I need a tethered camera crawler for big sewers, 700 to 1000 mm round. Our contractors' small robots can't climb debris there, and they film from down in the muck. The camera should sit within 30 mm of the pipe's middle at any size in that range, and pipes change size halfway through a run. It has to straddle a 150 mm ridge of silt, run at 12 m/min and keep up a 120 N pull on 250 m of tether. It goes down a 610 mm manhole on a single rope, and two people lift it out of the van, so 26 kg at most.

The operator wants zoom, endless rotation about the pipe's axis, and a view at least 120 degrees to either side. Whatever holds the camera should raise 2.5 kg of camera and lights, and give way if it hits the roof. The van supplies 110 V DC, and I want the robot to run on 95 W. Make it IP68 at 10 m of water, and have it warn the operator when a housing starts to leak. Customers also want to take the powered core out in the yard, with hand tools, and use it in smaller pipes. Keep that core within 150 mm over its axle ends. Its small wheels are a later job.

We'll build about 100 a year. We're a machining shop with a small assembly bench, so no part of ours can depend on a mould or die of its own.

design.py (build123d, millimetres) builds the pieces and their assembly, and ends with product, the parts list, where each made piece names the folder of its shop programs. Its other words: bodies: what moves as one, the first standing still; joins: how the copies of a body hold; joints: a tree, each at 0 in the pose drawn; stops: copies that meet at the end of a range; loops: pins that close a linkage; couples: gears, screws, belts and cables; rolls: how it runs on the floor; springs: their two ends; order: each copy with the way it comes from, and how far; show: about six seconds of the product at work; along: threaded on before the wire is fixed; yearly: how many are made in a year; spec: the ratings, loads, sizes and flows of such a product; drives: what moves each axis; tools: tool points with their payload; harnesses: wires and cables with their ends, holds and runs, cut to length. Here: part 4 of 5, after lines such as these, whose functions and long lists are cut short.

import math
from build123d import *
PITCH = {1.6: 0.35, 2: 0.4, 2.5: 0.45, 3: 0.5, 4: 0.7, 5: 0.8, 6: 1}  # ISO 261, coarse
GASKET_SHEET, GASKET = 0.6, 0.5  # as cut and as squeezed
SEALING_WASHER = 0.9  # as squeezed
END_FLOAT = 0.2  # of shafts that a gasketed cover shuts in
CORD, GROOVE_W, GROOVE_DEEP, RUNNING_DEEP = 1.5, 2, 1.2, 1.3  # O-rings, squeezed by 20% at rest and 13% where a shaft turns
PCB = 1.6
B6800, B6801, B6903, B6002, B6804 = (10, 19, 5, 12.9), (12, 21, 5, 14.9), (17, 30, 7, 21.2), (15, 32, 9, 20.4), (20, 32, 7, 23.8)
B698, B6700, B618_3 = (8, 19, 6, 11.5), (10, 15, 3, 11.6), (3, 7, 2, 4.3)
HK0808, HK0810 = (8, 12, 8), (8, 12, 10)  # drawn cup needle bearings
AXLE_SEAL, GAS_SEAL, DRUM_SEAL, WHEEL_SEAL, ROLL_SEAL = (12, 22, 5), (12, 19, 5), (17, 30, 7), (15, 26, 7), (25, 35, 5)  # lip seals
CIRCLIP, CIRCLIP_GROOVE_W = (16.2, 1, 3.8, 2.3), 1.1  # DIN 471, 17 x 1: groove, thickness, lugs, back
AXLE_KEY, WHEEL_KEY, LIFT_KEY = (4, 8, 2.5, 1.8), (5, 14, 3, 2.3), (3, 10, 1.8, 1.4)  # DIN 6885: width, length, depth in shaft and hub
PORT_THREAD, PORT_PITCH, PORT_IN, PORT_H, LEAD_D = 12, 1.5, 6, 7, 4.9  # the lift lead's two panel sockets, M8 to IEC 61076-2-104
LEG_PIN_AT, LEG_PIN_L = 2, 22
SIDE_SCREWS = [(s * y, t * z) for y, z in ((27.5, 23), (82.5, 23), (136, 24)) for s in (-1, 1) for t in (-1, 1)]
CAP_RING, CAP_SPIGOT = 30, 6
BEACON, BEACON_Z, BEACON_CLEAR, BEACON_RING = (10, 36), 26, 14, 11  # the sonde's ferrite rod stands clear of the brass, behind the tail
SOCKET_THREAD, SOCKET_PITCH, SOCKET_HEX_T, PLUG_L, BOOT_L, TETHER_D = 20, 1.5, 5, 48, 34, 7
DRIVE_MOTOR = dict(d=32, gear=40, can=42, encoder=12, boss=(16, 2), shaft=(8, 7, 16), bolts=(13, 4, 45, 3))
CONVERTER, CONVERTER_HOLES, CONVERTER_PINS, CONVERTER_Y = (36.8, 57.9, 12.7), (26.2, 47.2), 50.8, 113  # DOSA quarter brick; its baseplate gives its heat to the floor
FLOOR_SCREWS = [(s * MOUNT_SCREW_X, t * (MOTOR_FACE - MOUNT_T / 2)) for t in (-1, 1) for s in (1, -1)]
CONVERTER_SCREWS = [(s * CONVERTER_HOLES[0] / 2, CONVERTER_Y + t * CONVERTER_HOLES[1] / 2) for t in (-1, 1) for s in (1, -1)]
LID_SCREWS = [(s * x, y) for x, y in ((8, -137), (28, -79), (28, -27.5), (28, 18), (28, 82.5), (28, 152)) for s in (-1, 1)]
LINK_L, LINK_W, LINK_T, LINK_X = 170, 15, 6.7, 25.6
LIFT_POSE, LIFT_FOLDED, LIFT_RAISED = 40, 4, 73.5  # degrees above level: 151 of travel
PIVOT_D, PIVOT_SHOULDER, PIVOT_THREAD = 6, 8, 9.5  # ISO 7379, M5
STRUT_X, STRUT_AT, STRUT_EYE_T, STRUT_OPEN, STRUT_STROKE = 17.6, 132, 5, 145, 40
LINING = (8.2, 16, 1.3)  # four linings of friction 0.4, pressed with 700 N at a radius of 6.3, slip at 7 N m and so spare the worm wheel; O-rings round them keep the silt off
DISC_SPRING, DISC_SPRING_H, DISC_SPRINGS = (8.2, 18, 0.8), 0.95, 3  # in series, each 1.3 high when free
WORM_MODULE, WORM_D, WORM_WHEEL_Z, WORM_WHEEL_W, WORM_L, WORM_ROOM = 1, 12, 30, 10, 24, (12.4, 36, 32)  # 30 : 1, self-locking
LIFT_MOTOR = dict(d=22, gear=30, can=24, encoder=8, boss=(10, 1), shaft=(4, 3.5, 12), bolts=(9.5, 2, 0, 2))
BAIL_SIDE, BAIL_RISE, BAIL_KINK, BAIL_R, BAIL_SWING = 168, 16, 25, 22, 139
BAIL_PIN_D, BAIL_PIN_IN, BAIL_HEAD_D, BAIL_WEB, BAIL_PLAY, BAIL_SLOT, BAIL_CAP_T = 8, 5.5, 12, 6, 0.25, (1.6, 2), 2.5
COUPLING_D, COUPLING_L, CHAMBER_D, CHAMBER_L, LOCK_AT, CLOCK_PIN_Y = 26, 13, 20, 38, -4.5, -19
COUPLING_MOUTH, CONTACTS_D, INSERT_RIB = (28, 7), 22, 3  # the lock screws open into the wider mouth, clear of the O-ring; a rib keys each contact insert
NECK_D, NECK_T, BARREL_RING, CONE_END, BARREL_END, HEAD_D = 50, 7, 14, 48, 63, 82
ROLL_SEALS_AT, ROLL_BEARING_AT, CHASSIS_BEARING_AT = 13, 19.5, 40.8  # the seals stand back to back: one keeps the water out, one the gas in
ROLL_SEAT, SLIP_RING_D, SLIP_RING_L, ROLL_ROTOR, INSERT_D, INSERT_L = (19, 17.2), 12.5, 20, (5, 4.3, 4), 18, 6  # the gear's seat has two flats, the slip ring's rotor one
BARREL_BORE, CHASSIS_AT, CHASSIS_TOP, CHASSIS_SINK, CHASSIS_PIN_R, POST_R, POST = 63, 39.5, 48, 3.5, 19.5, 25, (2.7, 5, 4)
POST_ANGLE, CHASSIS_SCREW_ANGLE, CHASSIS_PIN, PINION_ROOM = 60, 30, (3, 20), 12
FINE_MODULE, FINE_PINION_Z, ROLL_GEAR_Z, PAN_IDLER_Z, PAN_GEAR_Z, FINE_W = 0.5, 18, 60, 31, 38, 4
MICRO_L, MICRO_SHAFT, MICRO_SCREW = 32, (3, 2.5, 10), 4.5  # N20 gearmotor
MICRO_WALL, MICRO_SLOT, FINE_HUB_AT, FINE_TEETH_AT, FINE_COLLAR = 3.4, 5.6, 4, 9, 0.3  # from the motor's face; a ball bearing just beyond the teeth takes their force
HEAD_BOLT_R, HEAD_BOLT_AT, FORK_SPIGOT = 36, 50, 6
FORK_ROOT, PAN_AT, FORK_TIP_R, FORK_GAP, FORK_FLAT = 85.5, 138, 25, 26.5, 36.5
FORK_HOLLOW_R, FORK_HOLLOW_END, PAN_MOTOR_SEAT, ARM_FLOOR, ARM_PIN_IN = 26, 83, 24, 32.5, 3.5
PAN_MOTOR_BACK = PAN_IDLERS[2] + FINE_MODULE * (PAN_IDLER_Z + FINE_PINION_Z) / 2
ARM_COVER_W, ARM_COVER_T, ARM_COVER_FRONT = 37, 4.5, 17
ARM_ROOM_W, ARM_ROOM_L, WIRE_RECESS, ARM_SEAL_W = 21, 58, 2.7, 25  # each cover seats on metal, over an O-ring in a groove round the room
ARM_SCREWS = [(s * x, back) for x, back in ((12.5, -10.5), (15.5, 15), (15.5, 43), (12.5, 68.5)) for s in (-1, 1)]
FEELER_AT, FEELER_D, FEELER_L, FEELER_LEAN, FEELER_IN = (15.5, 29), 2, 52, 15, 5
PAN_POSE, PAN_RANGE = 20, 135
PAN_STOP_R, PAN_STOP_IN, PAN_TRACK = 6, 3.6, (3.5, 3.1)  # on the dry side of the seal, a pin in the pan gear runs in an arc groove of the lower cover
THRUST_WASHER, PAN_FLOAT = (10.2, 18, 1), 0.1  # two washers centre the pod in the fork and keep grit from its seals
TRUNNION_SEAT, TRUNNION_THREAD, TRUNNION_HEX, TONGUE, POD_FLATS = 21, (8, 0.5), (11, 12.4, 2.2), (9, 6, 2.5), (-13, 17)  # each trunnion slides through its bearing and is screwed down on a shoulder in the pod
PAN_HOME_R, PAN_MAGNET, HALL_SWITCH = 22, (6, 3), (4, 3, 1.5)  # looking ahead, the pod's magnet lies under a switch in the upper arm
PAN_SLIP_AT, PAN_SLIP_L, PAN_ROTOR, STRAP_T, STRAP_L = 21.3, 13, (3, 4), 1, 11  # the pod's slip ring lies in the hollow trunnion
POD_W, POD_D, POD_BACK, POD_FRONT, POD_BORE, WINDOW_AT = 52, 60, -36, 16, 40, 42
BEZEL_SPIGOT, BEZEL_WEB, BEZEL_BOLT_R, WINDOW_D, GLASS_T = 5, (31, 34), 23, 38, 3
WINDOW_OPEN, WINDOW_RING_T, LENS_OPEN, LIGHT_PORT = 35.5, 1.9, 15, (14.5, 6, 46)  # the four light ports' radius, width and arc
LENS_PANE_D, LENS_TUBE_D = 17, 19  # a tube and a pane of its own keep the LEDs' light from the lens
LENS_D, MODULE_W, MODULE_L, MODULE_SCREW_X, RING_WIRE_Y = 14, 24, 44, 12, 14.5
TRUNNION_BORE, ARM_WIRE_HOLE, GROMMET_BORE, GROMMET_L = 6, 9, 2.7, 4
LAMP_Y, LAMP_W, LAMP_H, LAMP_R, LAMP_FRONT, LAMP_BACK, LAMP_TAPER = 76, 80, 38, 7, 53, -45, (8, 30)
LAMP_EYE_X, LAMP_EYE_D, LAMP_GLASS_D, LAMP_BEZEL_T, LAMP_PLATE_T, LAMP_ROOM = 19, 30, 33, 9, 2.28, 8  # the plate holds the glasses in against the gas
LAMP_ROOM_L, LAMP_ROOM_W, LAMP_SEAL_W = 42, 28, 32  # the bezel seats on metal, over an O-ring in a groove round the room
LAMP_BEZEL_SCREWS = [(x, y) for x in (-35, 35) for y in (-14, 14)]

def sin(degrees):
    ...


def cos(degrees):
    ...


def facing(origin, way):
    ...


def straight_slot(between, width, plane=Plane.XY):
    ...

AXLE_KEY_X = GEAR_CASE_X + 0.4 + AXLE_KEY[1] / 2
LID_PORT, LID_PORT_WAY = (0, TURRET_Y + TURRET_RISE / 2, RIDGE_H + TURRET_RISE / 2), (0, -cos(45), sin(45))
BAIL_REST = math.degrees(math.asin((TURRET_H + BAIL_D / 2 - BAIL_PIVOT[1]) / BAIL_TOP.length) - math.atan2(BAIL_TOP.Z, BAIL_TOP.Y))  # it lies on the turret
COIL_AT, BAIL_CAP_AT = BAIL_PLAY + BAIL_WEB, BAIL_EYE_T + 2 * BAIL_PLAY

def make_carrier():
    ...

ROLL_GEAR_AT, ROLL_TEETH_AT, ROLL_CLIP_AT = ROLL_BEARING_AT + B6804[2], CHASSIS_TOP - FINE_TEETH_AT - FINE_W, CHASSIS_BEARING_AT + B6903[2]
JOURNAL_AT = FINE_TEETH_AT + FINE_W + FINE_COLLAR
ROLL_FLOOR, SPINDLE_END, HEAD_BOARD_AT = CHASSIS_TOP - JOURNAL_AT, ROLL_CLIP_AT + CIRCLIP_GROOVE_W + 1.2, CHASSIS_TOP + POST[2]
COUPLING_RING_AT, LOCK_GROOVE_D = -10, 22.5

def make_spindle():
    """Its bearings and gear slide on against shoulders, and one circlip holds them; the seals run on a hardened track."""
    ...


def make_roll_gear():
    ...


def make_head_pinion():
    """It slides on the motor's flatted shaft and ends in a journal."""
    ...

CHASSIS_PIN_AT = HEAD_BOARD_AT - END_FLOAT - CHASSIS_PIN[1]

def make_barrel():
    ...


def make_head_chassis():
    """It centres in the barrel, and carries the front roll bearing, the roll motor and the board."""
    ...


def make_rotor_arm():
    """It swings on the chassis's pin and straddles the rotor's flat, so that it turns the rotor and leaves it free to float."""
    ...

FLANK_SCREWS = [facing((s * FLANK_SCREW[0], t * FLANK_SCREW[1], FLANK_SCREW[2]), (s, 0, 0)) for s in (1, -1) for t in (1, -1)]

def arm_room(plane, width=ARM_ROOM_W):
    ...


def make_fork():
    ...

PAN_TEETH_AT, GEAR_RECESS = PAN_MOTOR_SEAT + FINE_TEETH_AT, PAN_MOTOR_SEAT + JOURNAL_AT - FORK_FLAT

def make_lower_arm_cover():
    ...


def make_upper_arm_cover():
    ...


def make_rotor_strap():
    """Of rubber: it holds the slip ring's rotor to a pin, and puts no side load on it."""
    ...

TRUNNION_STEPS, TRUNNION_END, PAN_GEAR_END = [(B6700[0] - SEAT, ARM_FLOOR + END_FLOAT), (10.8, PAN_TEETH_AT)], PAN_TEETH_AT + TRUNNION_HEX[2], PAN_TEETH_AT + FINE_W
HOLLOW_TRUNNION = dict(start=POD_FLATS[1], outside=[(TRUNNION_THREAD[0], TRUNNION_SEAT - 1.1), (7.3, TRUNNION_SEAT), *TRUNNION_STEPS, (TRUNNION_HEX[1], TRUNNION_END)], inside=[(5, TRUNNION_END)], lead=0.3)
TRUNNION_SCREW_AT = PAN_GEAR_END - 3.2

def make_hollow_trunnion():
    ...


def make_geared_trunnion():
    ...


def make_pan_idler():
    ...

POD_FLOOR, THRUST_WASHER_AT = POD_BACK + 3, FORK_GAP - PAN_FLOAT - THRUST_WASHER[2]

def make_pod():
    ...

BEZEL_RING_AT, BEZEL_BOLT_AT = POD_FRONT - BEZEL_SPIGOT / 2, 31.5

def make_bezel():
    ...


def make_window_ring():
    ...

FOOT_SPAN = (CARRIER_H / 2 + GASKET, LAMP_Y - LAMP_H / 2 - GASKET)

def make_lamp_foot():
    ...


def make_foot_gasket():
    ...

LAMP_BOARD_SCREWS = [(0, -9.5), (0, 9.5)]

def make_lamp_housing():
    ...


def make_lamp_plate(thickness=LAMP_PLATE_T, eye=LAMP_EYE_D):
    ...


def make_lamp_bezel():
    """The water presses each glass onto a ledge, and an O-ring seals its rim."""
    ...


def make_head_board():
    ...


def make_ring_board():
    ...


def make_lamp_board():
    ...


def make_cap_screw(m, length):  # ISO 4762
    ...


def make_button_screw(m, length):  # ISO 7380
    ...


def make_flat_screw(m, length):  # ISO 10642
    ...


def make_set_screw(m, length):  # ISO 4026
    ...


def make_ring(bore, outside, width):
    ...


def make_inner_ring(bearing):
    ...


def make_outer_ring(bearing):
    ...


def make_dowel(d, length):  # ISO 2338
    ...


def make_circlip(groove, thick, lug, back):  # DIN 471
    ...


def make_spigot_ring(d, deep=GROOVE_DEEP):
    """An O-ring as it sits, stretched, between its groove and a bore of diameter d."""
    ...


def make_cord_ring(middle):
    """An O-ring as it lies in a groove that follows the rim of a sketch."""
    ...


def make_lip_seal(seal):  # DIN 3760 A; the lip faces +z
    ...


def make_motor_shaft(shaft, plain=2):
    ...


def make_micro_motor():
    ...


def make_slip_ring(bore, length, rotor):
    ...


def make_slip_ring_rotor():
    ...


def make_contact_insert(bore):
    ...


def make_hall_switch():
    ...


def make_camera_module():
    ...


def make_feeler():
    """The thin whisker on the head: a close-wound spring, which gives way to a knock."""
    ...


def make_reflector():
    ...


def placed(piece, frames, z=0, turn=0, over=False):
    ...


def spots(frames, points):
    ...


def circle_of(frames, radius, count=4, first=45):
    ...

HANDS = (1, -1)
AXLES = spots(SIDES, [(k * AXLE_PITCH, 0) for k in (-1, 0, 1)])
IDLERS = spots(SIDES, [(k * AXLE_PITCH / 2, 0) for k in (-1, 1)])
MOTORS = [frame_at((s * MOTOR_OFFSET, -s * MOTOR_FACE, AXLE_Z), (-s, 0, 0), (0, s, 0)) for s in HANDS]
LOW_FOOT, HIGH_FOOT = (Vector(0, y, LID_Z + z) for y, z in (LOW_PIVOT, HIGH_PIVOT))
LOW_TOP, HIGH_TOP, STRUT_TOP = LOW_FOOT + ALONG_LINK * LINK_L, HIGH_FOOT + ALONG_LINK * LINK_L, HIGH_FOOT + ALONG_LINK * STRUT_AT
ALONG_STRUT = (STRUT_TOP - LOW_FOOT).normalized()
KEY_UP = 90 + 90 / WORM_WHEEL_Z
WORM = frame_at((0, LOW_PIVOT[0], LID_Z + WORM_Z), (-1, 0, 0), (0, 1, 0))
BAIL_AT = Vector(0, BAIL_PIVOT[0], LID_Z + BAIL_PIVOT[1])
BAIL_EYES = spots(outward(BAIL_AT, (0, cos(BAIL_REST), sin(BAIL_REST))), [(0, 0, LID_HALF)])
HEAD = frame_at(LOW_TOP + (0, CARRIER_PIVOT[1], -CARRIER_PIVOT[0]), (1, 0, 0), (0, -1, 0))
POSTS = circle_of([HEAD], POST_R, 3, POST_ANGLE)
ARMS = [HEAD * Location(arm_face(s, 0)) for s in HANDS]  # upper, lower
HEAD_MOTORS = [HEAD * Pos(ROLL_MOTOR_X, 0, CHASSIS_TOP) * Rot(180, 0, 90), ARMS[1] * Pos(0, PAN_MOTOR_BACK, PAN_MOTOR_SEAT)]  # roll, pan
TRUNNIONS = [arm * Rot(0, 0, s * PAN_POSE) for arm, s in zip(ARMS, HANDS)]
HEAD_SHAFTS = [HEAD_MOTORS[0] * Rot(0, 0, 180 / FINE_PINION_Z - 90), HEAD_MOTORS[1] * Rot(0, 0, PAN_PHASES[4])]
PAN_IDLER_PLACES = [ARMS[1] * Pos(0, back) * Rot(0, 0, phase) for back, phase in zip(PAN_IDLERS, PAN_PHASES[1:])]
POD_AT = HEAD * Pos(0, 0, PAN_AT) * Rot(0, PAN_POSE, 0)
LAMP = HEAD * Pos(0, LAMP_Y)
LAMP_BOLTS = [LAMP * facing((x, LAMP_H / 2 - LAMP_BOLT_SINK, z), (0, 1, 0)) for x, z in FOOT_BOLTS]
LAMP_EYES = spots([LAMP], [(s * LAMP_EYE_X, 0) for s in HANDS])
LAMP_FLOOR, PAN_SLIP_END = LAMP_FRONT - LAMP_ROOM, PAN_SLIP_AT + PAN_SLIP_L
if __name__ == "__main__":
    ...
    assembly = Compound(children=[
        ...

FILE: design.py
        *placed(make_flat_screw(4, 30), BAIL_EYES, BAIL_CAP_AT + BAIL_CAP_T),  # Bail screw
        HEAD * make_carrier(),  # Carrier-1
        *placed(make_dowel(3, 10), spots([HEAD], [(0, CLOCK_PIN_Y)]), -6),  # Clocking pin
        *placed(make_contact_insert(CONTACTS_D), [HEAD], -COUPLING_L - INSERT_L),  # Camera socket
        *placed(make_set_screw(4, 12), [HEAD * facing((0, 0, LOCK_AT), (s, 0, 0)) for s in HANDS], LOCK_GROOVE_D / 2 + 12),  # Camera lock screw

        HEAD * make_spindle(),  # Spindle-1
        *placed(make_contact_insert(INSERT_D), [HEAD], -COUPLING_L),  # Camera plug
        *placed(make_spigot_ring(COUPLING_D), [HEAD], COUPLING_RING_AT),  # Coupling O-ring
        *placed(make_slip_ring(SLIP_RING_D, SLIP_RING_L, ROLL_ROTOR[0]), [HEAD], SPINDLE_END),  # Slip ring
        *placed(make_slip_ring_rotor(), [HEAD], SPINDLE_END),  # Slip ring rotor
        *placed(make_outer_ring(B6804), [HEAD], ROLL_BEARING_AT),  # Roll bearing outer ring
        *placed(make_inner_ring(B6804), [HEAD], ROLL_BEARING_AT),  # Roll bearing inner ring
        *placed(make_outer_ring(B6903), [HEAD], CHASSIS_BEARING_AT),  # Chassis bearing outer ring
        *placed(make_inner_ring(B6903), [HEAD], CHASSIS_BEARING_AT),  # Chassis bearing inner ring
        HEAD * make_roll_gear(),  # Roll gear-1
        *placed(make_circlip(*CIRCLIP), [HEAD], ROLL_CLIP_AT + 0.05),  # Spindle circlip
        HEAD * make_barrel(),  # Barrel-1
        *placed(make_lip_seal(ROLL_SEAL), [HEAD * Pos(0, 0, ROLL_SEALS_AT) * Rot(turn, 0, 0) for turn in (0, 180)]),  # Roll seal
        *placed(make_dowel(*CHASSIS_PIN), spots([HEAD], [(0, CHASSIS_PIN_R)]), CHASSIS_PIN_AT),  # Chassis pin
        HEAD * make_head_chassis(),  # Head chassis-1
        *placed(make_cap_screw(3, 12), circle_of([HEAD], POST_R, 3, CHASSIS_SCREW_ANGLE), CHASSIS_TOP - CHASSIS_SINK),  # Chassis screw
        *placed(make_rotor_arm(), [HEAD], SPINDLE_END + END_FLOAT),  # Rotor arm
        *placed(make_ring(*POST), POSTS, CHASSIS_TOP),  # Standoff
        *placed(make_head_board(), [HEAD], HEAD_BOARD_AT),  # Head board
        *placed(make_cap_screw(2.5, 10), POSTS, HEAD_BOARD_AT + PCB),  # Head board screw
        *placed(make_micro_motor(), HEAD_MOTORS),  # Head motor
        *placed(make_motor_shaft(MICRO_SHAFT), HEAD_SHAFTS),  # Head motor shaft
        *placed(make_head_pinion(), HEAD_SHAFTS),  # Head pinion
        *placed(make_outer_ring(B618_3), HEAD_MOTORS, JOURNAL_AT),  # Journal bearing outer ring
        *placed(make_inner_ring(B618_3), HEAD_MOTORS, JOURNAL_AT),  # Journal bearing inner ring
        *placed(make_cap_screw(1.6, 5), circle_of(HEAD_MOTORS[:1], MICRO_SCREW, 2, 0), MICRO_WALL),  # Roll motor screw
        *placed(make_cap_screw(1.6, 5), circle_of(HEAD_MOTORS[1:], MICRO_SCREW, 2, 0), MICRO_WALL),  # Pan motor screw
        HEAD * make_fork(),  # Fork-1
        *placed(make_spigot_ring(BARREL_BORE), [HEAD], BARREL_END - FORK_SPIGOT / 2),  # Fork O-ring
        *placed(make_cap_screw(3, 20), circle_of([HEAD], HEAD_BOLT_R), HEAD_BOLT_AT, over=True),  # Fork screw
        *placed(make_spigot_ring(B6700[0] + 2 * RUNNING_DEEP, RUNNING_DEEP), ARMS, ARM_FLOOR - B6700[2] - GROOVE_W / 2),  # Pan O-ring
        *placed(make_outer_ring(B6700), ARMS, ARM_FLOOR - B6700[2]),  # Pan bearing outer ring
        *placed(make_inner_ring(B6700), ARMS, ARM_FLOOR - B6700[2]),  # Pan bearing inner ring
        *placed(make_ring(*THRUST_WASHER), ARMS, THRUST_WASHER_AT),  # Pan thrust washer
        *placed(make_spigot_ring(B6700[0] + 2 * GROOVE_DEEP), ARMS, THRUST_WASHER_AT - GROOVE_W / 2),  # Trunnion O-ring
        TRUNNIONS[0] * make_hollow_trunnion(),  # Hollow trunnion-1
        TRUNNIONS[1] * make_geared_trunnion(),  # Geared trunnion-1
        *placed(make_cap_screw(3, 20), TRUNNIONS[1:], TRUNNION_SCREW_AT),  # Trunnion screw
        *placed(make_dowel(3, 6), spots(TRUNNIONS[1:], [(0, PAN_STOP_R)]), PAN_GEAR_END - PAN_STOP_IN),  # Pan stop pin
        *placed(make_dowel(3, 10), PAN_IDLER_PLACES, ARM_FLOOR - ARM_PIN_IN),  # Pan idler pin
        *placed(make_pan_idler(), PAN_IDLER_PLACES, PAN_TEETH_AT),  # Pan idler
        *placed(make_dowel(3, 8), spots(ARMS[:1], [(0, STRAP_L)]), ARM_FLOOR - ARM_PIN_IN),  # Strap pin
        *placed(make_slip_ring(TRUNNION_BORE, PAN_SLIP_L, PAN_ROTOR[0]), ARMS[:1], PAN_SLIP_END),  # Pan slip ring
        *placed(make_ring(0, PAN_ROTOR[0], 8 + PAN_ROTOR[1]), ARMS[:1], PAN_SLIP_END - 8),  # Pan slip ring rotor
        *placed(make_rotor_strap(), ARMS[:1], TRUNNION_END + 0.3),  # Rotor strap
        *placed(make_hall_switch(), spots(ARMS[:1], [(0, PAN_HOME_R)]), ARM_FLOOR),  # Pan home sensor
        *placed(make_ring(0, *PAN_MAGNET), [POD_AT * facing((0, POD_W / 2, -PAN_HOME_R), (0, 1, 0))], -PAN_MAGNET[1] - 0.5),  # Pan magnet
        *placed(make_ring(GROMMET_BORE, ARM_WIRE_HOLE + 0.3, GROMMET_L), spots(ARMS[:1], [(0, PAN_MOTOR_BACK)]), FORK_HOLLOW_R),  # Fork grommet
        *placed(make_cord_ring(arm_room(Plane.XY, ARM_SEAL_W)), ARMS, FORK_FLAT - GROOVE_DEEP / 2),  # Arm O-ring
        *placed(make_upper_arm_cover(), ARMS[:1], FORK_FLAT),  # Upper arm cover
        *placed(make_lower_arm_cover(), ARMS[1:], FORK_FLAT),  # Lower arm cover
        *placed(make_flat_screw(2, 10), spots(ARMS, ARM_SCREWS), FORK_FLAT + ARM_COVER_T),  # Arm cover screw
        *placed(make_set_screw(4, 5), [HEAD * place for place in FLANK_SCREWS]),  # Flank screw
        *placed(make_feeler(), spots(ARMS[:1], [FEELER_AT]), FORK_FLAT),  # Feeler
        POD_AT * make_pod(),  # Pod-1
        POD_AT * make_bezel(),  # Bezel-1
        *placed(make_spigot_ring(POD_BORE), [POD_AT], BEZEL_RING_AT),  # Bezel O-ring
        *placed(make_cap_screw(2, 20), circle_of([POD_AT], BEZEL_BOLT_R), BEZEL_BOLT_AT),  # Bezel screw
        *placed(make_camera_module(), [POD_AT], BEZEL_WEB[0]),  # Camera module
        *placed(make_ring_board(), [POD_AT], BEZEL_WEB[1]),  # Ring board
        *placed(make_cap_screw(2, 8), circle_of([POD_AT], MODULE_SCREW_X, 2, 0), BEZEL_WEB[1] + PCB),  # Camera module screw
        *placed(make_ring(0, LENS_PANE_D, GLASS_T), [POD_AT], WINDOW_AT - GLASS_T),  # Camera window
        *placed(make_ring(LENS_PANE_D + 2 * GROOVE_DEEP, WINDOW_D, GLASS_T), [POD_AT], WINDOW_AT - GLASS_T),  # Light window
        *placed(make_spigot_ring(LENS_PANE_D + 2 * GROOVE_DEEP), [POD_AT], WINDOW_AT - GLASS_T + CORD / 2),  # Lens O-ring
        *placed(make_spigot_ring(WINDOW_D + 2 * GROOVE_DEEP), [POD_AT], WINDOW_AT - GROOVE_W / 2),  # Window O-ring
        *placed(make_window_ring(), [POD_AT], WINDOW_AT),  # Window ring
        *placed(make_flat_screw(2, 6), circle_of([POD_AT], BEZEL_BOLT_R, 4, 0), WINDOW_AT + WINDOW_RING_T),  # Window screw

        *placed(make_foot_gasket(), [HEAD * Pos(0, y) * Rot(90, 0, 0) for y in (FOOT_SPAN[0], FOOT_SPAN[1] + GASKET)]),  # Foot gasket
        HEAD * make_lamp_foot(),  # Lamp foot-1
        LAMP * make_lamp_housing(),  # Lamp housing-1
        *placed(make_cap_screw(4, 70), LAMP_BOLTS, SEALING_WASHER),  # Lamp bolt
        *placed(make_lamp_board(), [LAMP], LAMP_FLOOR),  # Lamp board
        *placed(make_cap_screw(2.5, 6), spots([LAMP], LAMP_BOARD_SCREWS), LAMP_FLOOR + PCB),  # Lamp board screw
        *placed(make_reflector(), LAMP_EYES, LAMP_FLOOR + PCB),  # Reflector

        *placed(make_cord_ring(straight_slot(LAMP_ROOM_L, LAMP_SEAL_W)), [LAMP], LAMP_FRONT - GROOVE_DEEP / 2),  # Lamp bezel O-ring
        *placed(make_ring(0, LAMP_GLASS_D, GLASS_T), LAMP_EYES, LAMP_FRONT + LAMP_BEZEL_T - GLASS_T),  # Lamp glass
        *placed(make_spigot_ring(LAMP_GLASS_D + 2 * GROOVE_DEEP), LAMP_EYES, LAMP_FRONT + LAMP_BEZEL_T - GROOVE_W + CORD / 2),  # Lamp O-ring
        *placed(make_lamp_bezel(), [LAMP], LAMP_FRONT),  # Lamp bezel
        *placed(make_lamp_plate(), [LAMP], LAMP_FRONT + LAMP_BEZEL_T),  # Lamp plate
        *placed(make_button_screw(3, 16), spots([LAMP], LAMP_BEZEL_SCREWS), LAMP_FRONT + LAMP_BEZEL_T + LAMP_PLATE_T),  # Lamp bezel screw
    ])


# ---- Pieces, bodies, joints and the order of assembly
ALUMINIUM, STAINLESS, BRASS, BRONZE, GEAR_STEEL = "aluminium 6061-T6", "stainless steel 303", "brass C360", "phosphor bronze", "alloy steel 42CrMo4"
MADE = [
    (BRASS, "nickel", ["Body"]),
    (BRASS, "brass", ["Roll gear", "Pan idler"]),
    (BRONZE, "bronze", ["Lift bush"]),
    (GEAR_STEEL, "steel", ["Axle gear", "Wheel gear", "Body idler", "Leg idler"]),
    ("stainless steel 420", "stainless steel", ["End axle", "Middle axle", "Axle adaptor", "Wheel shaft", "Spindle"]),
    (STAINLESS, "stainless steel", ["Clutch plate", "Bail pin", "Lift shaft", "Strut spacer", "Head pinion", "Hollow trunnion", "Geared trunnion"]),
    ("stainless steel 304", "stainless steel", ["Bail", "Bail eye"]),
    ("stainless spring steel 301", "stainless steel", ["Left bail spring", "Right bail spring"]),
    (ALUMINIUM, "aluminium", ["Side cover", "Drum", "Motor mount", "Saddle", "Leg", "Leg cover", "Bearing boss", "Bracket", "Mirrored bracket", "Inner rim", "Outer rim", "Worm block", "Motor plate", "Head chassis",
                              "Barrel", "Fork", "Upper arm cover", "Lower arm cover", "Pod", "Lamp foot", "Lamp housing", "Lamp bezel", "Lamp plate", "Heat plate"]),
    (ALUMINIUM, "black anodised", ["Lid", "Lower link", "Upper link", "Link web", "Carrier", "Boss cap", "Bail cap"]),
    (ALUMINIUM, "dark grey anodised", ["Bezel", "Window ring", "Lock disc"]),
    ("acetal (POM)", "black plastic", ["Nose cap", "Axle cap", "Rotor arm"]),
    ("PVC", "black plastic", ["Beacon case"]),
    ("rubber NBR", "black rubber", ["Side gasket", "Lid gasket", "Rotor strap", "Foot gasket"]),
    ("FR4", "green plastic", ["Main board", "Head board"]),
    ("FR4", "white plastic", ["Ring board", "Lamp board"]),
]
STANDARD = {
    "ISO4762 M1.6x5": ["Roll motor screw", "Pan motor screw"], "ISO4762 M2x8": ["Camera module screw"], "ISO4762 M2x20": ["Bezel screw"],
    "ISO4762 M2.5x6": ["Lamp board screw"], "ISO4762 M2.5x10": ["Head board screw"], "ISO4762 M2.5x12": ["Motor plate screw"],
    "ISO4762 M3x10": ["Drum screw", "Main board screw"], "ISO4762 M3x12": ["Chassis screw"], "ISO4762 M3x20": ["Fork screw", "Worm block screw", "Trunnion screw"],
    "ISO4762 M4x16": ["Mount screw"], "ISO4762 M4x70": ["Lamp bolt"], "ISO4762 M5x12": ["Body bolt", "Saddle screw"],
    "ISO7380 M3x8": ["Web screw"], "ISO7380 M3x10": ["Nose cap screw"], "ISO7380 M3x12": ["Converter screw"], "ISO7380 M3x14": ["Drive motor screw"], "ISO7380 M3x16": ["Lamp bezel screw"],
    "ISO7380 M3x30": ["Boss screw"], "ISO7380 M4x12": ["Leg cover screw", "Beacon screw"], "ISO7380 M4x30": ["Leg cover bolt"],
    "ISO10642 M2x6": ["Window screw"], "ISO10642 M2x10": ["Lift motor screw", "Arm cover screw"], "ISO10642 M3x10": ["Side cover screw"], "ISO10642 M3x12": ["Lid screw"],
    "ISO10642 M4x16": ["Bracket screw"], "ISO10642 M4x30": ["Bail screw"], "ISO10642 M5x16": ["Rim screw"], "ISO10642 M6x40": ["Wheel bolt"],
    "ISO4017 M4x6": ["Earth screw"], "ISO4026 M4x5": ["Flank screw"], "ISO4026 M4x12": ["Camera lock screw"], "ISO4026 M5x6": ["Drum lock screw", "Grease plug"], "ISO4032 M3": ["Magnet nut"], "ISO4032 M4": ["Leg cover nut"], "ISO7040 M6": ["Clutch nut"],
    "ISO2338 3x6": ["Pan stop pin"], "ISO2338 3x8": ["Strap pin"], "ISO2338 3x10": ["Clocking pin", "Pan idler pin"], "ISO2338 3x20": ["Chassis pin"], "ISO2338 5x8": ["Bail stop pin"], "ISO2338 6x16": ["Lift stop pin"],
    **{f"BEARING {size}": [f"{name} bearing {ring} ring" for name in names for ring in ("outer", "inner")]
       for size, *names in ((6800, "Wall"), (6801, "Axle"), (6903, "Drum", "Chassis"), (6002, "Wheel"), (6804, "Roll"), (698, "Pinion"))},
}


def unit(name, material, finish, grams, *threads):
    return {"bought": name, "material": material, "finish": finish, "grams": grams, **({"threads": list(threads)} if threads else {})}


def thread(male, d, start, end, x=0, y=0, pitch=None):
    return {"male": male, "d": d, "pitch": pitch or PITCH[d], "from": [x, y, start], "to": [x, y, end]}


def face_threads(radius, count, first, screw, depth=None):
    return [thread(False, screw, 0, -(depth or 2.5 * screw), p.position.X, p.position.Y) for p in circle_of([Pos()], radius, count, first)]


DRIVE_NAME = "planetary gear motor 32 mm, 24 V, 100:1, 60 rpm, 3 N m, 1.3 A, encoder"
LIFT_NAME = "planetary gear motor 22 mm, 24 V, 157:1, 35 rpm, 0.9 N m, 0.3 A, encoder"
MICRO_NAME = "micro metal gear motor N20, 12 V, 1000:1, 15 rpm, 0.16 N m, 0.1 A, encoder, slip clutch"
STRUT_NAME = "stainless gas spring with eyes 6/15, stroke 40, length 145, 50 N"
TYRE_NAME = "pneumatic tyre 2.50-4 block tread with inner tube, 220 x 66, 75 kg"
PLUG_NAME = "sealed tether plug, 6 poles, 160 V, 5 A, M22 locking ring, aramid anchor 8.9 kN"
SLIP_NAME = "capsule slip ring 12.5 mm with a flatted rotor, 6 ways, 48 V, 2 A"
PAN_SLIP_NAME = "miniature capsule slip ring 6 mm, 8 ways, 48 V, 1 A"
PIECES = {
    **{name: {"folder": name.lower().replace(" ", "_"), "material": material, "finish": finish} for material, finish, names in MADE for name in names},
    **{name: {"bought": code, "material": "stainless steel", "finish": "stainless steel"} for code, names in STANDARD.items() for name in names},
    **{f"{name} O-ring": {"bought": f"ORING {bore}x1.5", "material": "rubber NBR"} for name, bore in (
        ("Nose", CAP_RING), ("Beacon", BEACON_RING), ("Leg", 33), ("Boss", 29), ("Bracket", 4), ("Lift", 7), ("Clutch", LINING[1]), ("Lamp", 33), ("Lens", 17), ("Coupling", 23), ("Fork", 60), ("Pan", 10), ("Trunnion", 10), ("Bezel", 37), ("Window", 37))},
    **{f"{name} seal": unit("rotary shaft seal {} x {} x {}, short lip for 5 bar, nbr".format(*seal), "rubber NBR", "black rubber", grams)
       for name, seal, grams in (("Drum", DRUM_SEAL, 7), ("Wheel", WHEEL_SEAL, 5.5), ("Axle", AXLE_SEAL, 3.2), ("Gas", GAS_SEAL, 2.1), ("Roll", ROLL_SEAL, 5.5))},
    **{f"{name} idler {part}": unit("caged needle roller bearing in a drawn cup, {} x {} x {}".format(*size), "bearing steel 100Cr6", "steel", share * size[2])
       for name, size in (("Body", HK0808), ("Leg", HK0810)) for part, share in (("cup", 0.165), ("needles", 0.135))},
    **{f"{name} idler pin": unit(f"hardened dowel pin 8 m6 x {length}, steel, ISO 8734", "bearing steel 100Cr6", "steel", grams) for name, length, grams in (("Body", 18, 7.1), ("Leg", LEG_PIN_L, 8.7))},
    **{f"{name} key": unit(f"round-ended drive key {key[0]} x {key[0]} x {key[1]}", "steel C45", "steel", grams) for name, key, grams in (("Axle", AXLE_KEY, 0.9), ("Wheel gear", WHEEL_KEY, 2.5), ("Lift", LIFT_KEY, 0.7))},
    **{f"{name} screw": unit(f"stainless shoulder screw 6 x {PIVOT_SHOULDER}, M5, ISO 7379", "stainless steel 303", "stainless steel", 6, thread(True, 5, 0, -PIVOT_THREAD)) for name in ("Pivot", "Strut")},
    **{f"{name} bearing {ring} ring": unit("{}, {} x {} x {}".format(kind, *size), "stainless steel 420", "steel", share * grams) for ring, share in (("outer", 0.7), ("inner", 0.3))
       for name, kind, size, grams in (("Pan", "shielded stainless thin ball bearing", B6700, 1.5), ("Journal", "stainless ball bearing 618/3", B618_3, 0.3))},
    **{f"{name} circlip": {**unit("shaft circlip DIN 471 17 x 1, groove 16.2 x 1.1", "spring steel", "blackened steel", 0.8), "flexible": True} for name in ("Adaptor", "Spindle")},
    "Sealing washer": unit("steel-backed rubber sealing washer 4 x 7 x 1.1", "rubber NBR", "black rubber", 0.1),
    "Converter sealing washer": unit("steel-backed rubber sealing washer 3 x 5.7 x 1.1", "rubber NBR", "black rubber", 0.1),
    "Board spacer": unit("nylon spacer M3, 3.2 x 6 x 0.8", "PA6", "white plastic", 0.02),
    "Heat pad": unit("self-adhesive soft thermal gap pad 12 x 12 x 1, insulating, 3 W/mK", "silicone rubber", "grey plastic", 0.4),
    "Earth lock washer": unit("serrated lock washer DIN 6798 A, 4.3 x 8 x 0.5", "stainless spring steel 301", "stainless steel", 0.15),
    "Clutch spring": unit("disc spring 18 x 8.2 x 0.8, 1.3 high, 780 N, stainless", "stainless spring steel 301", "stainless steel", 1.25),
    "Clutch lining": unit("moulded friction lining washer 16 x 8.2 x 1.3, waterproof, friction 0.4", "phenolic laminate", "dark grey plastic", 0.4),
    "Lift magnet": unit("neodymium magnet in a stainless case 12 x 4.5, M3 stud", "stainless steel 316", "stainless steel", 4, thread(True, 3, 0, -6)),
    "Pan magnet": {"bought": "MAGNET 6x3"},
    "Link bush": unit("flanged plain bush 6 x 8 x 6, flange 12, plastic", "filled pa6 with solid lubricant", "dark grey plastic", 0.28),
    "Pan thrust washer": unit("plain thrust washer 10.2 x 18 x 1, plastic", "filled pa6 with solid lubricant", "dark grey plastic", 0.25),
    "Worm bush": unit("flanged plain bush 8 x 10 x 5.5, flange 15, plastic", "filled pa6 with solid lubricant", "dark grey plastic", 0.37),
    "Standoff": unit("nylon spacer M2.5, 2.7 x 5 x 4", "PA6", "white plastic", 0.06),
    "Lead socket": unit("panel socket M8 with leads, 8 poles, 30 V, 1.5 A, IP68, M12 x 1.5 with O-ring", "brass", "nickel", 11, thread(True, PORT_THREAD, 0, -PORT_IN, pitch=PORT_PITCH)),
    "Mitre gear": unit("case-hardened mitre bevel gear, module 1.5, 20 teeth, 60 HRC, D bore 8", "case-hardening steel 16MnCr5", "steel", 22),
    "Worm": unit("hardened and ground worm shaft, module 1, one start, right hand", "case-hardening steel 16MnCr5", "steel", 21),
    "Worm wheel": unit("bronze worm wheel, module 1, 30 teeth, bore 10 with keyway", "phosphor bronze", "bronze", 56),
    "Drive motor": unit(DRIVE_NAME, "steel", "steel", 390, *face_threads(*DRIVE_MOTOR["bolts"])),
    "Drive motor shaft": unit(DRIVE_NAME, "steel C45", "steel", 10),
    "Lift motor": unit(LIFT_NAME, "steel", "steel", 115, *face_threads(*LIFT_MOTOR["bolts"])),
    "Lift motor shaft": unit(LIFT_NAME, "steel C45", "steel", 2),
    "Head motor": unit(MICRO_NAME, "steel", "zinc steel", 12, *face_threads(MICRO_SCREW, 2, 0, 1.6, 2)),
    "Head motor shaft": unit(MICRO_NAME, "steel", "steel", 1),
    "Gas strut tube": unit(STRUT_NAME, "stainless steel 304", "black paint", 42),
    "Gas strut rod": unit(STRUT_NAME, "stainless steel 304", "chrome", 23),
    "Tyre": unit(TYRE_NAME, "rubber", "black rubber", 520),
    "Inner tube": {**unit(TYRE_NAME, "butyl rubber", "black rubber", 130), "flexible": True},
    "Beacon coil": unit("sonde coil with leads on a ferrite rod 10 x 36, 1.06 mH, 33 kHz, 0.2 A", "ferrite and copper", "copper", 14),
    "Fill valve": unit("gas fill valve M5 with O-ring and sealing cap, 1 bar", "brass", "nickel", 3.5, thread(True, 5, 0, -10)),
    "Converter": unit("quarter-brick isolated DC-DC converter with baseplate and solder pins, 43 to 160 V in, 24 V, 5 A out", "aluminium and potting", "black anodised", 65,
                      *[thread(False, 3, 0, CONVERTER[2], x, y - CONVERTER_Y) for x, y in CONVERTER_SCREWS]),
    "Tether socket": unit("sealed tether socket, 6 poles, 160 V, 5 A, M20 x 1.5 with O-ring", "stainless steel 316", "stainless steel", 55,
                          thread(True, SOCKET_THREAD, 0, -10, pitch=SOCKET_PITCH), thread(True, 22, SOCKET_HEX_T, SOCKET_HEX_T + 12, pitch=1.5)),
    "Tether plug": unit(PLUG_NAME, "stainless steel 316", "stainless steel", 110, thread(False, 22, 0, 12.5, pitch=1.5)),
    "Tether boot": unit(PLUG_NAME, "TPU", "#e8501e plastic", 6),
    "Camera socket": unit("keyed and potted connector insert, 6 contacts, 48 V, 2 A", "PBT-GF30", "black plastic", 3),
    "Camera plug": unit("keyed and potted connector insert, 6 spring contacts, 48 V, 2 A", "PBT-GF30", "black plastic", 3),
    "Slip ring": unit(SLIP_NAME, "PBT-GF30", "black plastic", 6),
    "Slip ring rotor": unit(SLIP_NAME, "PBT-GF30", "black plastic", 1),
    "Pan slip ring": unit(PAN_SLIP_NAME, "PBT-GF30", "black plastic", 1),
    "Pan slip ring rotor": unit(PAN_SLIP_NAME, "PBT-GF30", "black plastic", 0.3),
    "Pan home sensor": unit("Hall sensor, flat TO-92 with three leads, 3.3 V", "epoxy", "black plastic", 0.1),
    **{f"{name} O-ring": unit(f"O-ring of cord 1.5, {length} round, nbr", "rubber NBR", "black rubber", grams) for name, length, grams in (("Arm", 193, 0.4), ("Lamp bezel", 184, 0.4), ("Leg cover", 492, 1.1))},
    "Fork grommet": unit(f"slit rubber cable grommet for a {ARM_WIRE_HOLE} mm hole, cable 3 mm", "rubber NBR", "black rubber", 0.3),
    "Camera module": unit("zoom camera module, 12 V, 2 W, balanced video, serial control", "aluminium and glass", "black plastic", 55, *face_threads(MODULE_SCREW_X, 2, 0, 2)),
    "Camera window": unit("sapphire window 17 x 3", "glass", "clear", 2.7),
    "Light window": unit("toughened glass ring 38 x 19.4 x 3", "glass", "clear", 6.3),
    "Feeler": {**unit("close-wound stainless spring whisker 2 x 56 on an M2 stud", "stainless spring steel 301", "stainless steel", 1, thread(True, FEELER_D, 1, -FEELER_IN)), "flexible": True},
    "Lamp glass": unit("toughened glass disc 33 x 3", "glass", "clear", 6.4),
    "Reflector": unit("LED reflector 28 x 12.4, 40 degrees", "PC", "chrome", 1.5),
}
PIECES["Fork"]["threads"] = [{"male": False, "d": FEELER_D, "pitch": PITCH[FEELER_D], **{end: [FEELER_AT[0], y, PAN_AT - FEELER_AT[1]] for end, y in (("from", FORK_FLAT), ("to", FORK_FLAT - FEELER_IN - 1))}}]
PIECES["Hollow trunnion"]["threads"] = [thread(True, TRUNNION_THREAD[0], POD_FLATS[1], HOLLOW_TRUNNION["outside"][0][1], pitch=TRUNNION_THREAD[1])]
PIECES["Pod"]["threads"] = [{"male": False, "d": TRUNNION_THREAD[0], "pitch": TRUNNION_THREAD[1], "from": [0, TRUNNION_SEAT, 0], "to": [0, POD_FLATS[1], 0]}]

# Gears, pins, bushes and seals are greased for life; the clutch's faces stay dry.
# Every thread takes threadlocker, and every pressed bush, pin and gear takes retaining compound, which also seals it; the joins name only the press
BODIES, JOINS, JOINTS, COUPLES, LOOPS, ORDER = {"frame": ["Body-1"]}, [], [], [], [], []
LEFT, RIGHT, REAR, FRONT, ABOVE, BELOW = (1, 0, 0), (-1, 0, 0), (0, 1, 0), (0, -1, 0), (0, 0, 1), (0, 0, -1)


def nth(name, k):
    return f"{name}-{k + 1}"


def lot(name, count, k=0):
    """The k-th set of so many copies."""
    return [nth(name, k * count + i) for i in range(count)]


def rings(name, k):
    return [nth(f"{name} bearing outer ring", k), nth(f"{name} bearing inner ring", k)]


def put(copies, way=None, travel=30):
    return {"put": [copies] if isinstance(copies, str) else copies, **({"from": list(way), "travel": travel} if way else {})}


def group(name, first, *steps):
    return {"group": name, "steps": [put(first), *steps]}


def hinge(name, copies, at, axis=LEFT, on="frame", **more):
    BODIES[name] = copies
    JOINTS.append({"name": name, "type": "hinge", "on": on, "moves": name, "at": list(at), "axis": list(axis), **more})


def geared(follows, drive, ratio, wheel, pinion):
    COUPLES.append({"follows": follows, "drive": drive, "ratio": ratio, "between": [wheel, pinion]})


def joined(how, *pairs):
    JOINS.extend([a, b, how] for a, b in pairs)


def bearing_in(name, k, housing, shaft):
    joined("press", *zip(rings(name, k), (housing, shaft)))


def bearing_on(name, k, shaft):
    """Pressed on its shaft before that goes in; the outer ring slides into its housing."""
    joined("press", (rings(name, k)[1], shaft))


def idler_on_needles(name, kind, k, at, out):
    """Lists an idler's hinge, and gives the steps that fit it."""
    idler, cup, needles = (nth(kind + part, k) for part in ("", " cup", " needles"))
    hinge(name, [idler, cup], at)
    joined("press", (cup, idler))
    return [group(name, idler, put([cup, needles], out, 15)), put(f"@{name}", out)]


# The crawler's two drive trains
ORDER.append(put("Body-1"))
for k, (side, out, inward) in enumerate((("left", LEFT, RIGHT), ("right", RIGHT, LEFT))):
    ends = ("front", "rear")[:: HANDS[k]]
    names = [f"{side} {ends[0]} axle", f"{side} drive", f"{side} {ends[1]} axle"]
    axles = [nth("End axle", 2 * k), nth("Middle axle", k), nth("End axle", 2 * k + 1)]
    cover, crown, pinion = nth("Side cover", k), nth("Mitre gear", k), nth("Mitre gear", 2 + k)
    for a, name, axle in zip(range(3 * k, 3 * k + 3), names, axles):
        hinge(name, [axle, nth("Axle key", a), nth("Axle gear", a), rings("Wall", a)[1], rings("Axle", a)[1]], (AXLES[a] * Pos(0, 0, AXLE_KEY_X)).position)
        bearing_on("Wall", a, axle)
        bearing_on("Axle", a, axle)
        joined("press", (nth("Axle gear", a), axle), (nth("Axle seal", a), cover), (nth("Gas seal", a), cover))
        ORDER += [group(name, axle, put(nth("Axle key", a), (0, HANDS[k], 0), 10), put(nth("Axle gear", a), inward), put(rings("Wall", a), inward), put(rings("Axle", a), out, 35)), put(f"@{name}", out, 40)]
    BODIES[names[1]].append(crown)
    joined("press", (nth("Axle cap", k), cover))
    ORDER.append(put(lot("Body idler pin", 2, k), out))
    for e in (0, 1):
        i, name = 2 * k + e, f"{side} {ends[e]} idler"
        ORDER += idler_on_needles(name, "Body idler", i, (IDLERS[i] * Pos(0, 0, AXLE_KEY_X)).position, out)
        joined("press", (nth("Body idler pin", i), "Body-1"))
        geared(name, names[1], -1, nth("Body idler", i), nth("Axle gear", 3 * k + 1))
        geared(names[2 * e], name, -1, nth("Axle gear", 3 * k + 2 * e), nth("Body idler", i))
    shaft = nth("Drive motor shaft", k)
    hinge(f"{side} motor", [shaft, pinion, rings("Pinion", k)[1]], MOTORS[k].position, REAR)
    joined("press", (rings("Pinion", k)[0], nth("Motor mount", k)))
    geared(f"{side} motor", names[1], 1, pinion, crown)
    joined("glue", (crown, axles[1]), (pinion, shaft))  # the flats drive, retaining compound keeps them on
    ORDER += [put(nth("Side gasket", k), out, 40), group(f"{side} cover", cover, put(lot("Gas seal", 3, k), inward, 20), put(lot("Axle seal", 3, k), out, 15)),
              put(f"@{side} cover", out, 40), put(lot("Side cover screw", len(SIDE_SCREWS), k), out, 15), put(nth("Axle cap", k), out),
              {"put": [crown], "path": [[-10 * HANDS[k], 0, 0], [0, 0, 70]]}]
ORDER += [put("Converter-1", ABOVE, 80), put(lot("Converter sealing washer", 4), BELOW), put(lot("Converter screw", 4), BELOW), put("Tether socket-1", REAR)]
for k, side in enumerate(("left", "right")):
    toward = (0, HANDS[k], 0)
    ORDER += [group(f"{side} mount", nth("Motor mount", k), put(rings("Pinion", k), toward, 15)),
              group(f"{side} motor", [nth("Drive motor", k), nth("Drive motor shaft", k)], put(f"@{side} mount", toward), put(lot("Drive motor screw", 4, k), toward), put(nth("Mitre gear", 2 + k), toward)),
              {"put": [f"@{side} motor"], "path": [[0, -4.5 * HANDS[k], 0], [0, 0, 80]]}, put(lot("Sealing washer", 2, k), BELOW), put(lot("Mount screw", 2, k), BELOW)]
joined("glue", ("Beacon coil-1", "Beacon case-1"), *[(pad, "Heat plate-1") for pad in lot("Heat pad", 2)])
ORDER += [put("Earth lock washer-1", RIGHT, 10), put("Earth screw-1", RIGHT, 10),
          put("Beacon O-ring-1", REAR, 10), group("beacon", "Beacon case-1", put("Beacon coil-1", FRONT, 55)), put("@beacon", REAR), put(lot("Beacon screw", 2), REAR, 60),
          put("Nose O-ring-1", FRONT, 10), group("nose", "Nose cap-1", put("Fill valve-1", FRONT, 15)), put("@nose", FRONT),
          put(lot("Nose cap screw", 4), FRONT, 15), put("Heat plate-1", ABOVE), put(lot("Heat pad", 2), ABOVE), put(lot("Board spacer", 3), ABOVE), put("Main board-1", ABOVE), put(lot("Main board screw", 3), ABOVE)]

# The lid and the lift
LIFT_RANGE = [LIFT_FOLDED - LIFT_POSE, LIFT_RAISED - LIFT_POSE]
LAMP_WASHERS = lot("Sealing washer", len(FLOOR_SCREWS) + 4)[-4:]
hinge("lift", ["Lift shaft-1", "Lift key-1", "Worm wheel-1", "Link web-1", *lot("Link bush", 2, 1), "Lift magnet-1", "Magnet nut-1", *lot("Clutch spring", 2 * DISC_SPRINGS),
               *[copy for name in ("Clutch plate", "Clutch lining", "Clutch O-ring", "Web screw") for copy in lot(name, 4)],
               *[copy for name in ("Lift O-ring", "Clutch nut", "Lower link") for copy in lot(name, 2)]], LOW_FOOT, RIGHT, range=LIFT_RANGE)
hinge("worm", ["Worm-1", "Lift motor shaft-1"], WORM.position, REAR)
geared("worm", "lift", WORM_WHEEL_Z, "Worm-1", "Worm wheel-1")
hinge("carrier", ["Carrier-1", "Lead socket-2", "Clocking pin-1", "Camera socket-1", "Spindle-1", "Camera plug-1", "Coupling O-ring-1", "Slip ring-1", "Roll gear-1", "Spindle circlip-1",
                  rings("Roll", 0)[1], rings("Chassis", 0)[1], "Fill valve-3",
                  "Lamp foot-1", "Lamp housing-1", "Lamp board-1", "Lamp bezel O-ring-1", "Lamp bezel-1", "Lamp plate-1", *lot("Pivot screw", 6)[2:], *lot("Lamp bolt", 4), *LAMP_WASHERS, *lot("Lamp bezel screw", 4),
                  *[copy for name in ("Camera lock screw", "Foot gasket", "Lamp board screw", "Reflector", "Lamp glass", "Lamp O-ring") for copy in lot(name, 2)]], LOW_TOP, on="lift")
STRUT_NOW = (STRUT_TOP - LOW_FOOT).length
for k, side in enumerate(("left", "right")):
    link, strut = Vector(HANDS[k] * (LINK_X + LINK_T / 2), 0, 0), Vector(HANDS[k] * STRUT_X, 0, 0)
    hinge(f"{side} upper link", [nth("Upper link", k), nth("Link bush", k), nth("Link bush", 4 + k), nth("Strut screw", k), nth("Strut spacer", k)], HIGH_FOOT + link, RIGHT)
    hinge(f"{side} strut rod", [nth("Gas strut rod", k)], LOW_FOOT + strut, RIGHT, on="lift")
    hinge(f"{side} strut", [nth("Gas strut tube", k)], STRUT_TOP + strut, ALONG_STRUT, on=f"{side} strut rod", type="slide", range=[STRUT_OPEN - STRUT_STROKE - STRUT_NOW, STRUT_OPEN - STRUT_NOW])
    LOOPS += [{"between": [f"{side} upper link", other], "at": list(at), "axis": list(LEFT)} for other, at in (("carrier", HIGH_TOP + link), (f"{side} strut", STRUT_TOP + strut))]
    joined("glue", *[(lining, nth("Lower link", k)) for lining in lot("Clutch lining", 2, k)])
    joined("press", *[(nth(pin, k), "Lid-1") for pin in ("Lift stop pin", "Bail pin", "Bail stop pin")])
    joined("press", (nth("Lift bush", k), "Lid-1"), (nth("Link bush", k), nth("Upper link", k)), (nth("Link bush", 2 + k), nth("Lower link", k)), (nth("Link bush", 4 + k), nth("Upper link", k)))
hinge("bail", ["Bail-1", *lot("Bail eye", 2)], BAIL_AT, range=[0, BAIL_SWING], after={"lift": LIFT_RANGE[0]})
joined("press", ("Worm bush-1", "Worm block-1"), ("Worm bush-2", "Motor plate-1"))
joined("weld", ("Bail eye-1", "Bail-1"), ("Bail eye-2", "Bail-1"))
ORDER += [
    group("lift shaft", "Lift shaft-1", put("Lift key-1", (0, cos(KEY_UP), sin(KEY_UP)), 10)),
    group("worm block", "Worm block-1", put("Worm bush-1", REAR, 40)),
    group("lift drive", ["Lift motor-1", "Lift motor shaft-1"], put("Motor plate-1", FRONT), put(lot("Lift motor screw", 2), FRONT), put("Worm bush-2", FRONT), put("Worm-1", FRONT),
          put("@worm block", FRONT, 45), put(lot("Motor plate screw", 2), REAR, 80)),
    group("lid", "Lid-1", put("Worm wheel-1", BELOW, 40), put("@lift shaft", LEFT, 90),
          *[put(nth(name, k), out, 45) for name in ("Lift O-ring", "Lift bush", "Lift stop pin", "Bail stop pin") for k, out in enumerate((LEFT, RIGHT))],  # the O-rings go on over a fitting sleeve
          put("@lift drive", BELOW), put(lot("Worm block screw", 4), BELOW), put("Lead socket-1", LID_PORT_WAY, 15)),
    put("Lid gasket-1", ABOVE), put("@lid", ABOVE, 40), put(lot("Lid screw", len(LID_SCREWS)), ABOVE, 15)]
for k, (side, out, inward) in enumerate((("left", LEFT, RIGHT), ("right", RIGHT, LEFT))):
    ORDER += [group(f"{side} upper link", nth("Upper link", k), put([nth("Link bush", k), nth("Link bush", 4 + k)], inward, 10), put(nth("Strut spacer", k), inward, 10),
                    put([nth("Gas strut tube", k), nth("Gas strut rod", k)], inward, 20), put(nth("Strut screw", k), inward)),
              put(f"@{side} upper link", out, 45), put(nth("Pivot screw", k), out), *[put(disc, out) for disc in lot("Clutch spring", DISC_SPRINGS, k)], put(nth("Clutch plate", 2 * k), out),
              group(f"{side} lower link", nth("Lower link", k), put(nth("Link bush", 2 + k), inward, 10),
                    *[put(nth(name, 2 * k + i), face, 10) for name in ("Clutch lining", "Clutch O-ring") for i, face in enumerate((inward, out))]),
              put(f"@{side} lower link", out), put(nth("Clutch plate", 2 * k + 1), out), put(nth("Clutch nut", k), out)]
UNDER_LINKS = (0, -sin(LIFT_POSE), -cos(LIFT_POSE))
joined("press", ("Clocking pin-1", "Carrier-1"))
joined("glue", ("Camera socket-1", "Carrier-1"))
ORDER += [
    group("web", "Link web-1", put("Lift magnet-1", UNDER_LINKS, 12), put("Magnet nut-1", -Vector(UNDER_LINKS), 12)), put("@web", UNDER_LINKS, 12), put(lot("Web screw", 4), UNDER_LINKS, 12),
    group("carrier", "Carrier-1", put("Clocking pin-1", FRONT, 15), put("Lead socket-2", REAR, 15), put("Camera socket-1", FRONT),
          put("Foot gasket-1", ABOVE), put("Lamp foot-1", ABOVE), put("Foot gasket-2", ABOVE), put("Lamp housing-1", ABOVE), put(LAMP_WASHERS, ABOVE), put(lot("Lamp bolt", 4), ABOVE, 85),
          put("Lamp board-1", FRONT), put(lot("Lamp board screw", 2), FRONT), put(lot("Reflector", 2), FRONT), put("Lamp bezel O-ring-1", FRONT), put("Lamp bezel-1", FRONT),
          put(lot("Lamp glass", 2), FRONT), put(lot("Lamp O-ring", 2), FRONT), put("Lamp plate-1", FRONT), put(lot("Lamp bezel screw", 4), FRONT), put("Fill valve-3", LEFT, 15)),
    put("@carrier", FRONT, 110), put(["Pivot screw-3", "Pivot screw-5"], LEFT), put(["Pivot screw-4", "Pivot screw-6"], RIGHT)]
ORDER += [group("bail", "Bail-1", put(lot("Bail eye", 2), (0, -cos(BAIL_REST), -sin(BAIL_REST)), 15)), {"put": ["@bail"], "path": [[0, 0, 25], [0, 300, 0]]}]
for k, (spring, out) in enumerate((("Left bail spring-1", LEFT), ("Right bail spring-1", RIGHT))):
    ORDER += [put(copy, out, 35) for copy in (nth("Bail pin", k), spring, nth("Bail cap", k), nth("Bail screw", k))]

# The camera
LENS_WAY, POD_REAR = (sin(PAN_POSE), -cos(PAN_POSE), 0), (-sin(PAN_POSE), cos(PAN_POSE), 0)
hinge("camera roll", ["Barrel-1", "Head chassis-1", "Chassis pin-1", "Rotor arm-1", "Head board-1", "Slip ring rotor-1", rings("Roll", 0)[0], rings("Chassis", 0)[0],
                      "Fork-1", "Fork O-ring-1", "Fill valve-2", "Upper arm cover-1", "Lower arm cover-1", "Fork grommet-1", "Feeler-1", *lot("Fork screw", 4), *lot("Flank screw", 4),
                      "Strap pin-1", "Pan slip ring rotor-1", "Rotor strap-1", "Pan home sensor-1", *lot("Arm cover screw", 2 * len(ARM_SCREWS)),
                      *[copy for name in ("Standoff", "Head board screw", "Chassis screw", "Pan idler pin") for copy in lot(name, 3)],
                      *[copy for name in ("Roll seal", "Head motor", "Roll motor screw", "Pan motor screw", "Pan O-ring", "Pan bearing outer ring", "Journal bearing outer ring", "Arm O-ring") for copy in lot(name, 2)]],
      (HEAD * Pos(0, 0, ROLL_GEAR_AT)).position, FRONT, on="carrier")
hinge("roll pinion", ["Head motor shaft-1", "Head pinion-1", rings("Journal", 0)[1]], HEAD_MOTORS[0].position, FRONT, on="camera roll")
geared("roll pinion", "camera roll", ROLL_GEAR_Z / FINE_PINION_Z, "Head pinion-1", "Roll gear-1")
hinge("camera pan", ["Pod-1", "Hollow trunnion-1", "Geared trunnion-1", "Trunnion screw-1", "Pan stop pin-1", "Bezel-1", "Bezel O-ring-1", "Camera module-1", "Ring board-1", "Camera window-1", "Window O-ring-1", "Window ring-1",
                     "Light window-1", "Lens O-ring-1", "Pan slip ring-1", "Pan magnet-1", *lot("Bezel screw", 4), *lot("Window screw", 4),
                     *[copy for name in ("Camera module screw", "Pan bearing inner ring", "Pan thrust washer", "Trunnion O-ring") for copy in lot(name, 2)]],
      POD_AT.position, ABOVE, on="camera roll", range=[-PAN_RANGE - PAN_POSE, PAN_RANGE - PAN_POSE])
PAN_TRAIN = [("camera pan", "Geared trunnion-1", PAN_GEAR_Z), *[(f"pan idler {k + 1}", nth("Pan idler", k), PAN_IDLER_Z) for k in range(3)], ("pan pinion", "Head pinion-2", FINE_PINION_Z)]
for (name, idler, _), place in zip(PAN_TRAIN[1:], PAN_IDLER_PLACES):
    hinge(name, [idler], (place * Pos(0, 0, ARM_FLOOR + 2)).position, ABOVE, on="camera roll")
hinge("pan pinion", ["Head motor shaft-2", "Head pinion-2", rings("Journal", 1)[1]], HEAD_MOTORS[1].position, ABOVE, on="camera roll")
for a, b in zip(PAN_TRAIN, PAN_TRAIN[1:]):
    geared(b[0], a[0], -a[2] / b[2], b[1], a[1])
# Only the outer rings are pressed; spindle, trunnions and pinions slide into the inner ones, so no press force crosses the balls and every seal can be renewed
joined("press", *[(rings(name, k)[0], housing) for name, k, housing in (("Roll", 0, "Barrel-1"), ("Chassis", 0, "Head chassis-1"), ("Pan", 0, "Fork-1"), ("Pan", 1, "Fork-1"),
                                                                        ("Journal", 0, "Barrel-1"), ("Journal", 1, "Lower arm cover-1"))])
joined("press", *[(copy, "Barrel-1") for copy in ("Chassis pin-1", *lot("Roll seal", 2))], *[(copy, "Fork-1") for copy in ("Fork grommet-1", "Strap pin-1", *lot("Pan idler pin", 3))])
joined("press", ("Pan stop pin-1", "Geared trunnion-1"), ("Rotor strap-1", "Strap pin-1"), ("Rotor strap-1", "Pan slip ring rotor-1"))
joined("glue", ("Pan slip ring-1", "Hollow trunnion-1"), ("Pan home sensor-1", "Fork-1"), ("Pan magnet-1", "Pod-1"), ("Camera plug-1", "Spindle-1"), ("Slip ring-1", "Spindle-1"))
ORDER += [
    group("slip ring", ["Slip ring-1", "Slip ring rotor-1"], put("Camera plug-1", REAR)),
    group("spindle", "Spindle-1", put("@slip ring", REAR, 75), put("Coupling O-ring-1", REAR, 10)),
    group("roll drive", "Head chassis-1", put(rings("Chassis", 0), FRONT, 15), put(["Head motor-1", "Head motor shaft-1"], FRONT, 20), put(lot("Roll motor screw", 2), REAR, 15), put("Head pinion-1", REAR, 15)),
    group("camera", "Barrel-1", put(rings("Roll", 0), REAR), *[put(seal, REAR) for seal in lot("Roll seal", 2)], put(rings("Journal", 0), FRONT, 40), put("Chassis pin-1", FRONT, 40),
          put("@spindle", REAR, 60), put("Roll gear-1", FRONT, 45), put("@roll drive", FRONT, 40), put(lot("Chassis screw", 3), FRONT, 40), put("Spindle circlip-1", FRONT, 40),
          put("Rotor arm-1", FRONT), put(lot("Standoff", 3), FRONT), put("Head board-1", FRONT), put(lot("Head board screw", 3), FRONT),
          group("fork", "Fork-1", put("Fork O-ring-1", REAR, 10), put("Fill valve-2", LEFT, 20), {"put": ["Head motor-2", "Head motor shaft-2"], "path": [[0, 0, 12], [0, 40, 0]]}, put(lot("Pan motor screw", 2), BELOW, 15),
                put("Pan O-ring-1", ABOVE, 15), put("Pan O-ring-2", BELOW, 15), put(rings("Pan", 0), ABOVE, 15), put(rings("Pan", 1), BELOW, 15), put(lot("Pan idler pin", 3), BELOW, 15), put("Strap pin-1", ABOVE, 15),
                group("pod", "Pod-1", put("Pan magnet-1", ABOVE, 10), *[put(nth(name, k), side, 10) for name in ("Trunnion O-ring", "Pan thrust washer") for k, side in enumerate((ABOVE, BELOW))]),
                group("pan gear", "Geared trunnion-1", put("Pan stop pin-1", BELOW, 10)),
                put("@pod", FRONT, 90), put("Hollow trunnion-1", ABOVE), put("@pan gear", BELOW), put("Trunnion screw-1", BELOW), *[put(copy, BELOW, 15) for _, copy, _ in PAN_TRAIN[1:]],
                *[put(copy, ABOVE, 20) for copy in (["Pan slip ring-1", "Pan slip ring rotor-1"], "Rotor strap-1", "Pan home sensor-1", "Fork grommet-1")]),
          put("@fork", FRONT), put(lot("Fork screw", 4), REAR, 40),
          group("optics", "Bezel-1", put("Bezel O-ring-1", POD_REAR, 10), put("Camera module-1", POD_REAR, 40), put("Ring board-1", LENS_WAY, 15), put(lot("Camera module screw", 2), LENS_WAY, 20)),
          put("@optics", LENS_WAY, 50), put(lot("Bezel screw", 4), LENS_WAY, 40), *[put(copy, LENS_WAY, 10) for copy in ("Camera window-1", "Light window-1", "Lens O-ring-1", "Window O-ring-1", "Window ring-1", lot("Window screw", 4))],
          group("gear cover", "Lower arm cover-1", put(rings("Journal", 1), ABOVE, 10)),
          put("Arm O-ring-1", ABOVE, 10), put("Arm O-ring-2", BELOW, 10), put("Upper arm cover-1", ABOVE, 10), put("@gear cover", BELOW, 10),
          put(lot("Arm cover screw", len(ARM_SCREWS)), ABOVE, 10), put(lot("Arm cover screw", len(ARM_SCREWS), 1), BELOW, 10), put("Feeler-1", ABOVE, 15),
          put(lot("Flank screw", 2), LEFT, 15), put(lot("Flank screw", 2, 1), RIGHT, 15)),
    put("@camera", FRONT, 90), put("Camera lock screw-1", LEFT), put("Camera lock screw-2", RIGHT)]

# The cradle and its wheels. Each leg is driven through its drum by the end axle beside it, at the slow ratio that a long tether needs; there is no selector for a fast one
CORNERS = ("left front", "left rear", "right rear", "right front")
ORDER += [put("Saddle-1", BELOW), put(lot("Body bolt", 4), BELOW)]
WHEEL_STEPS = []
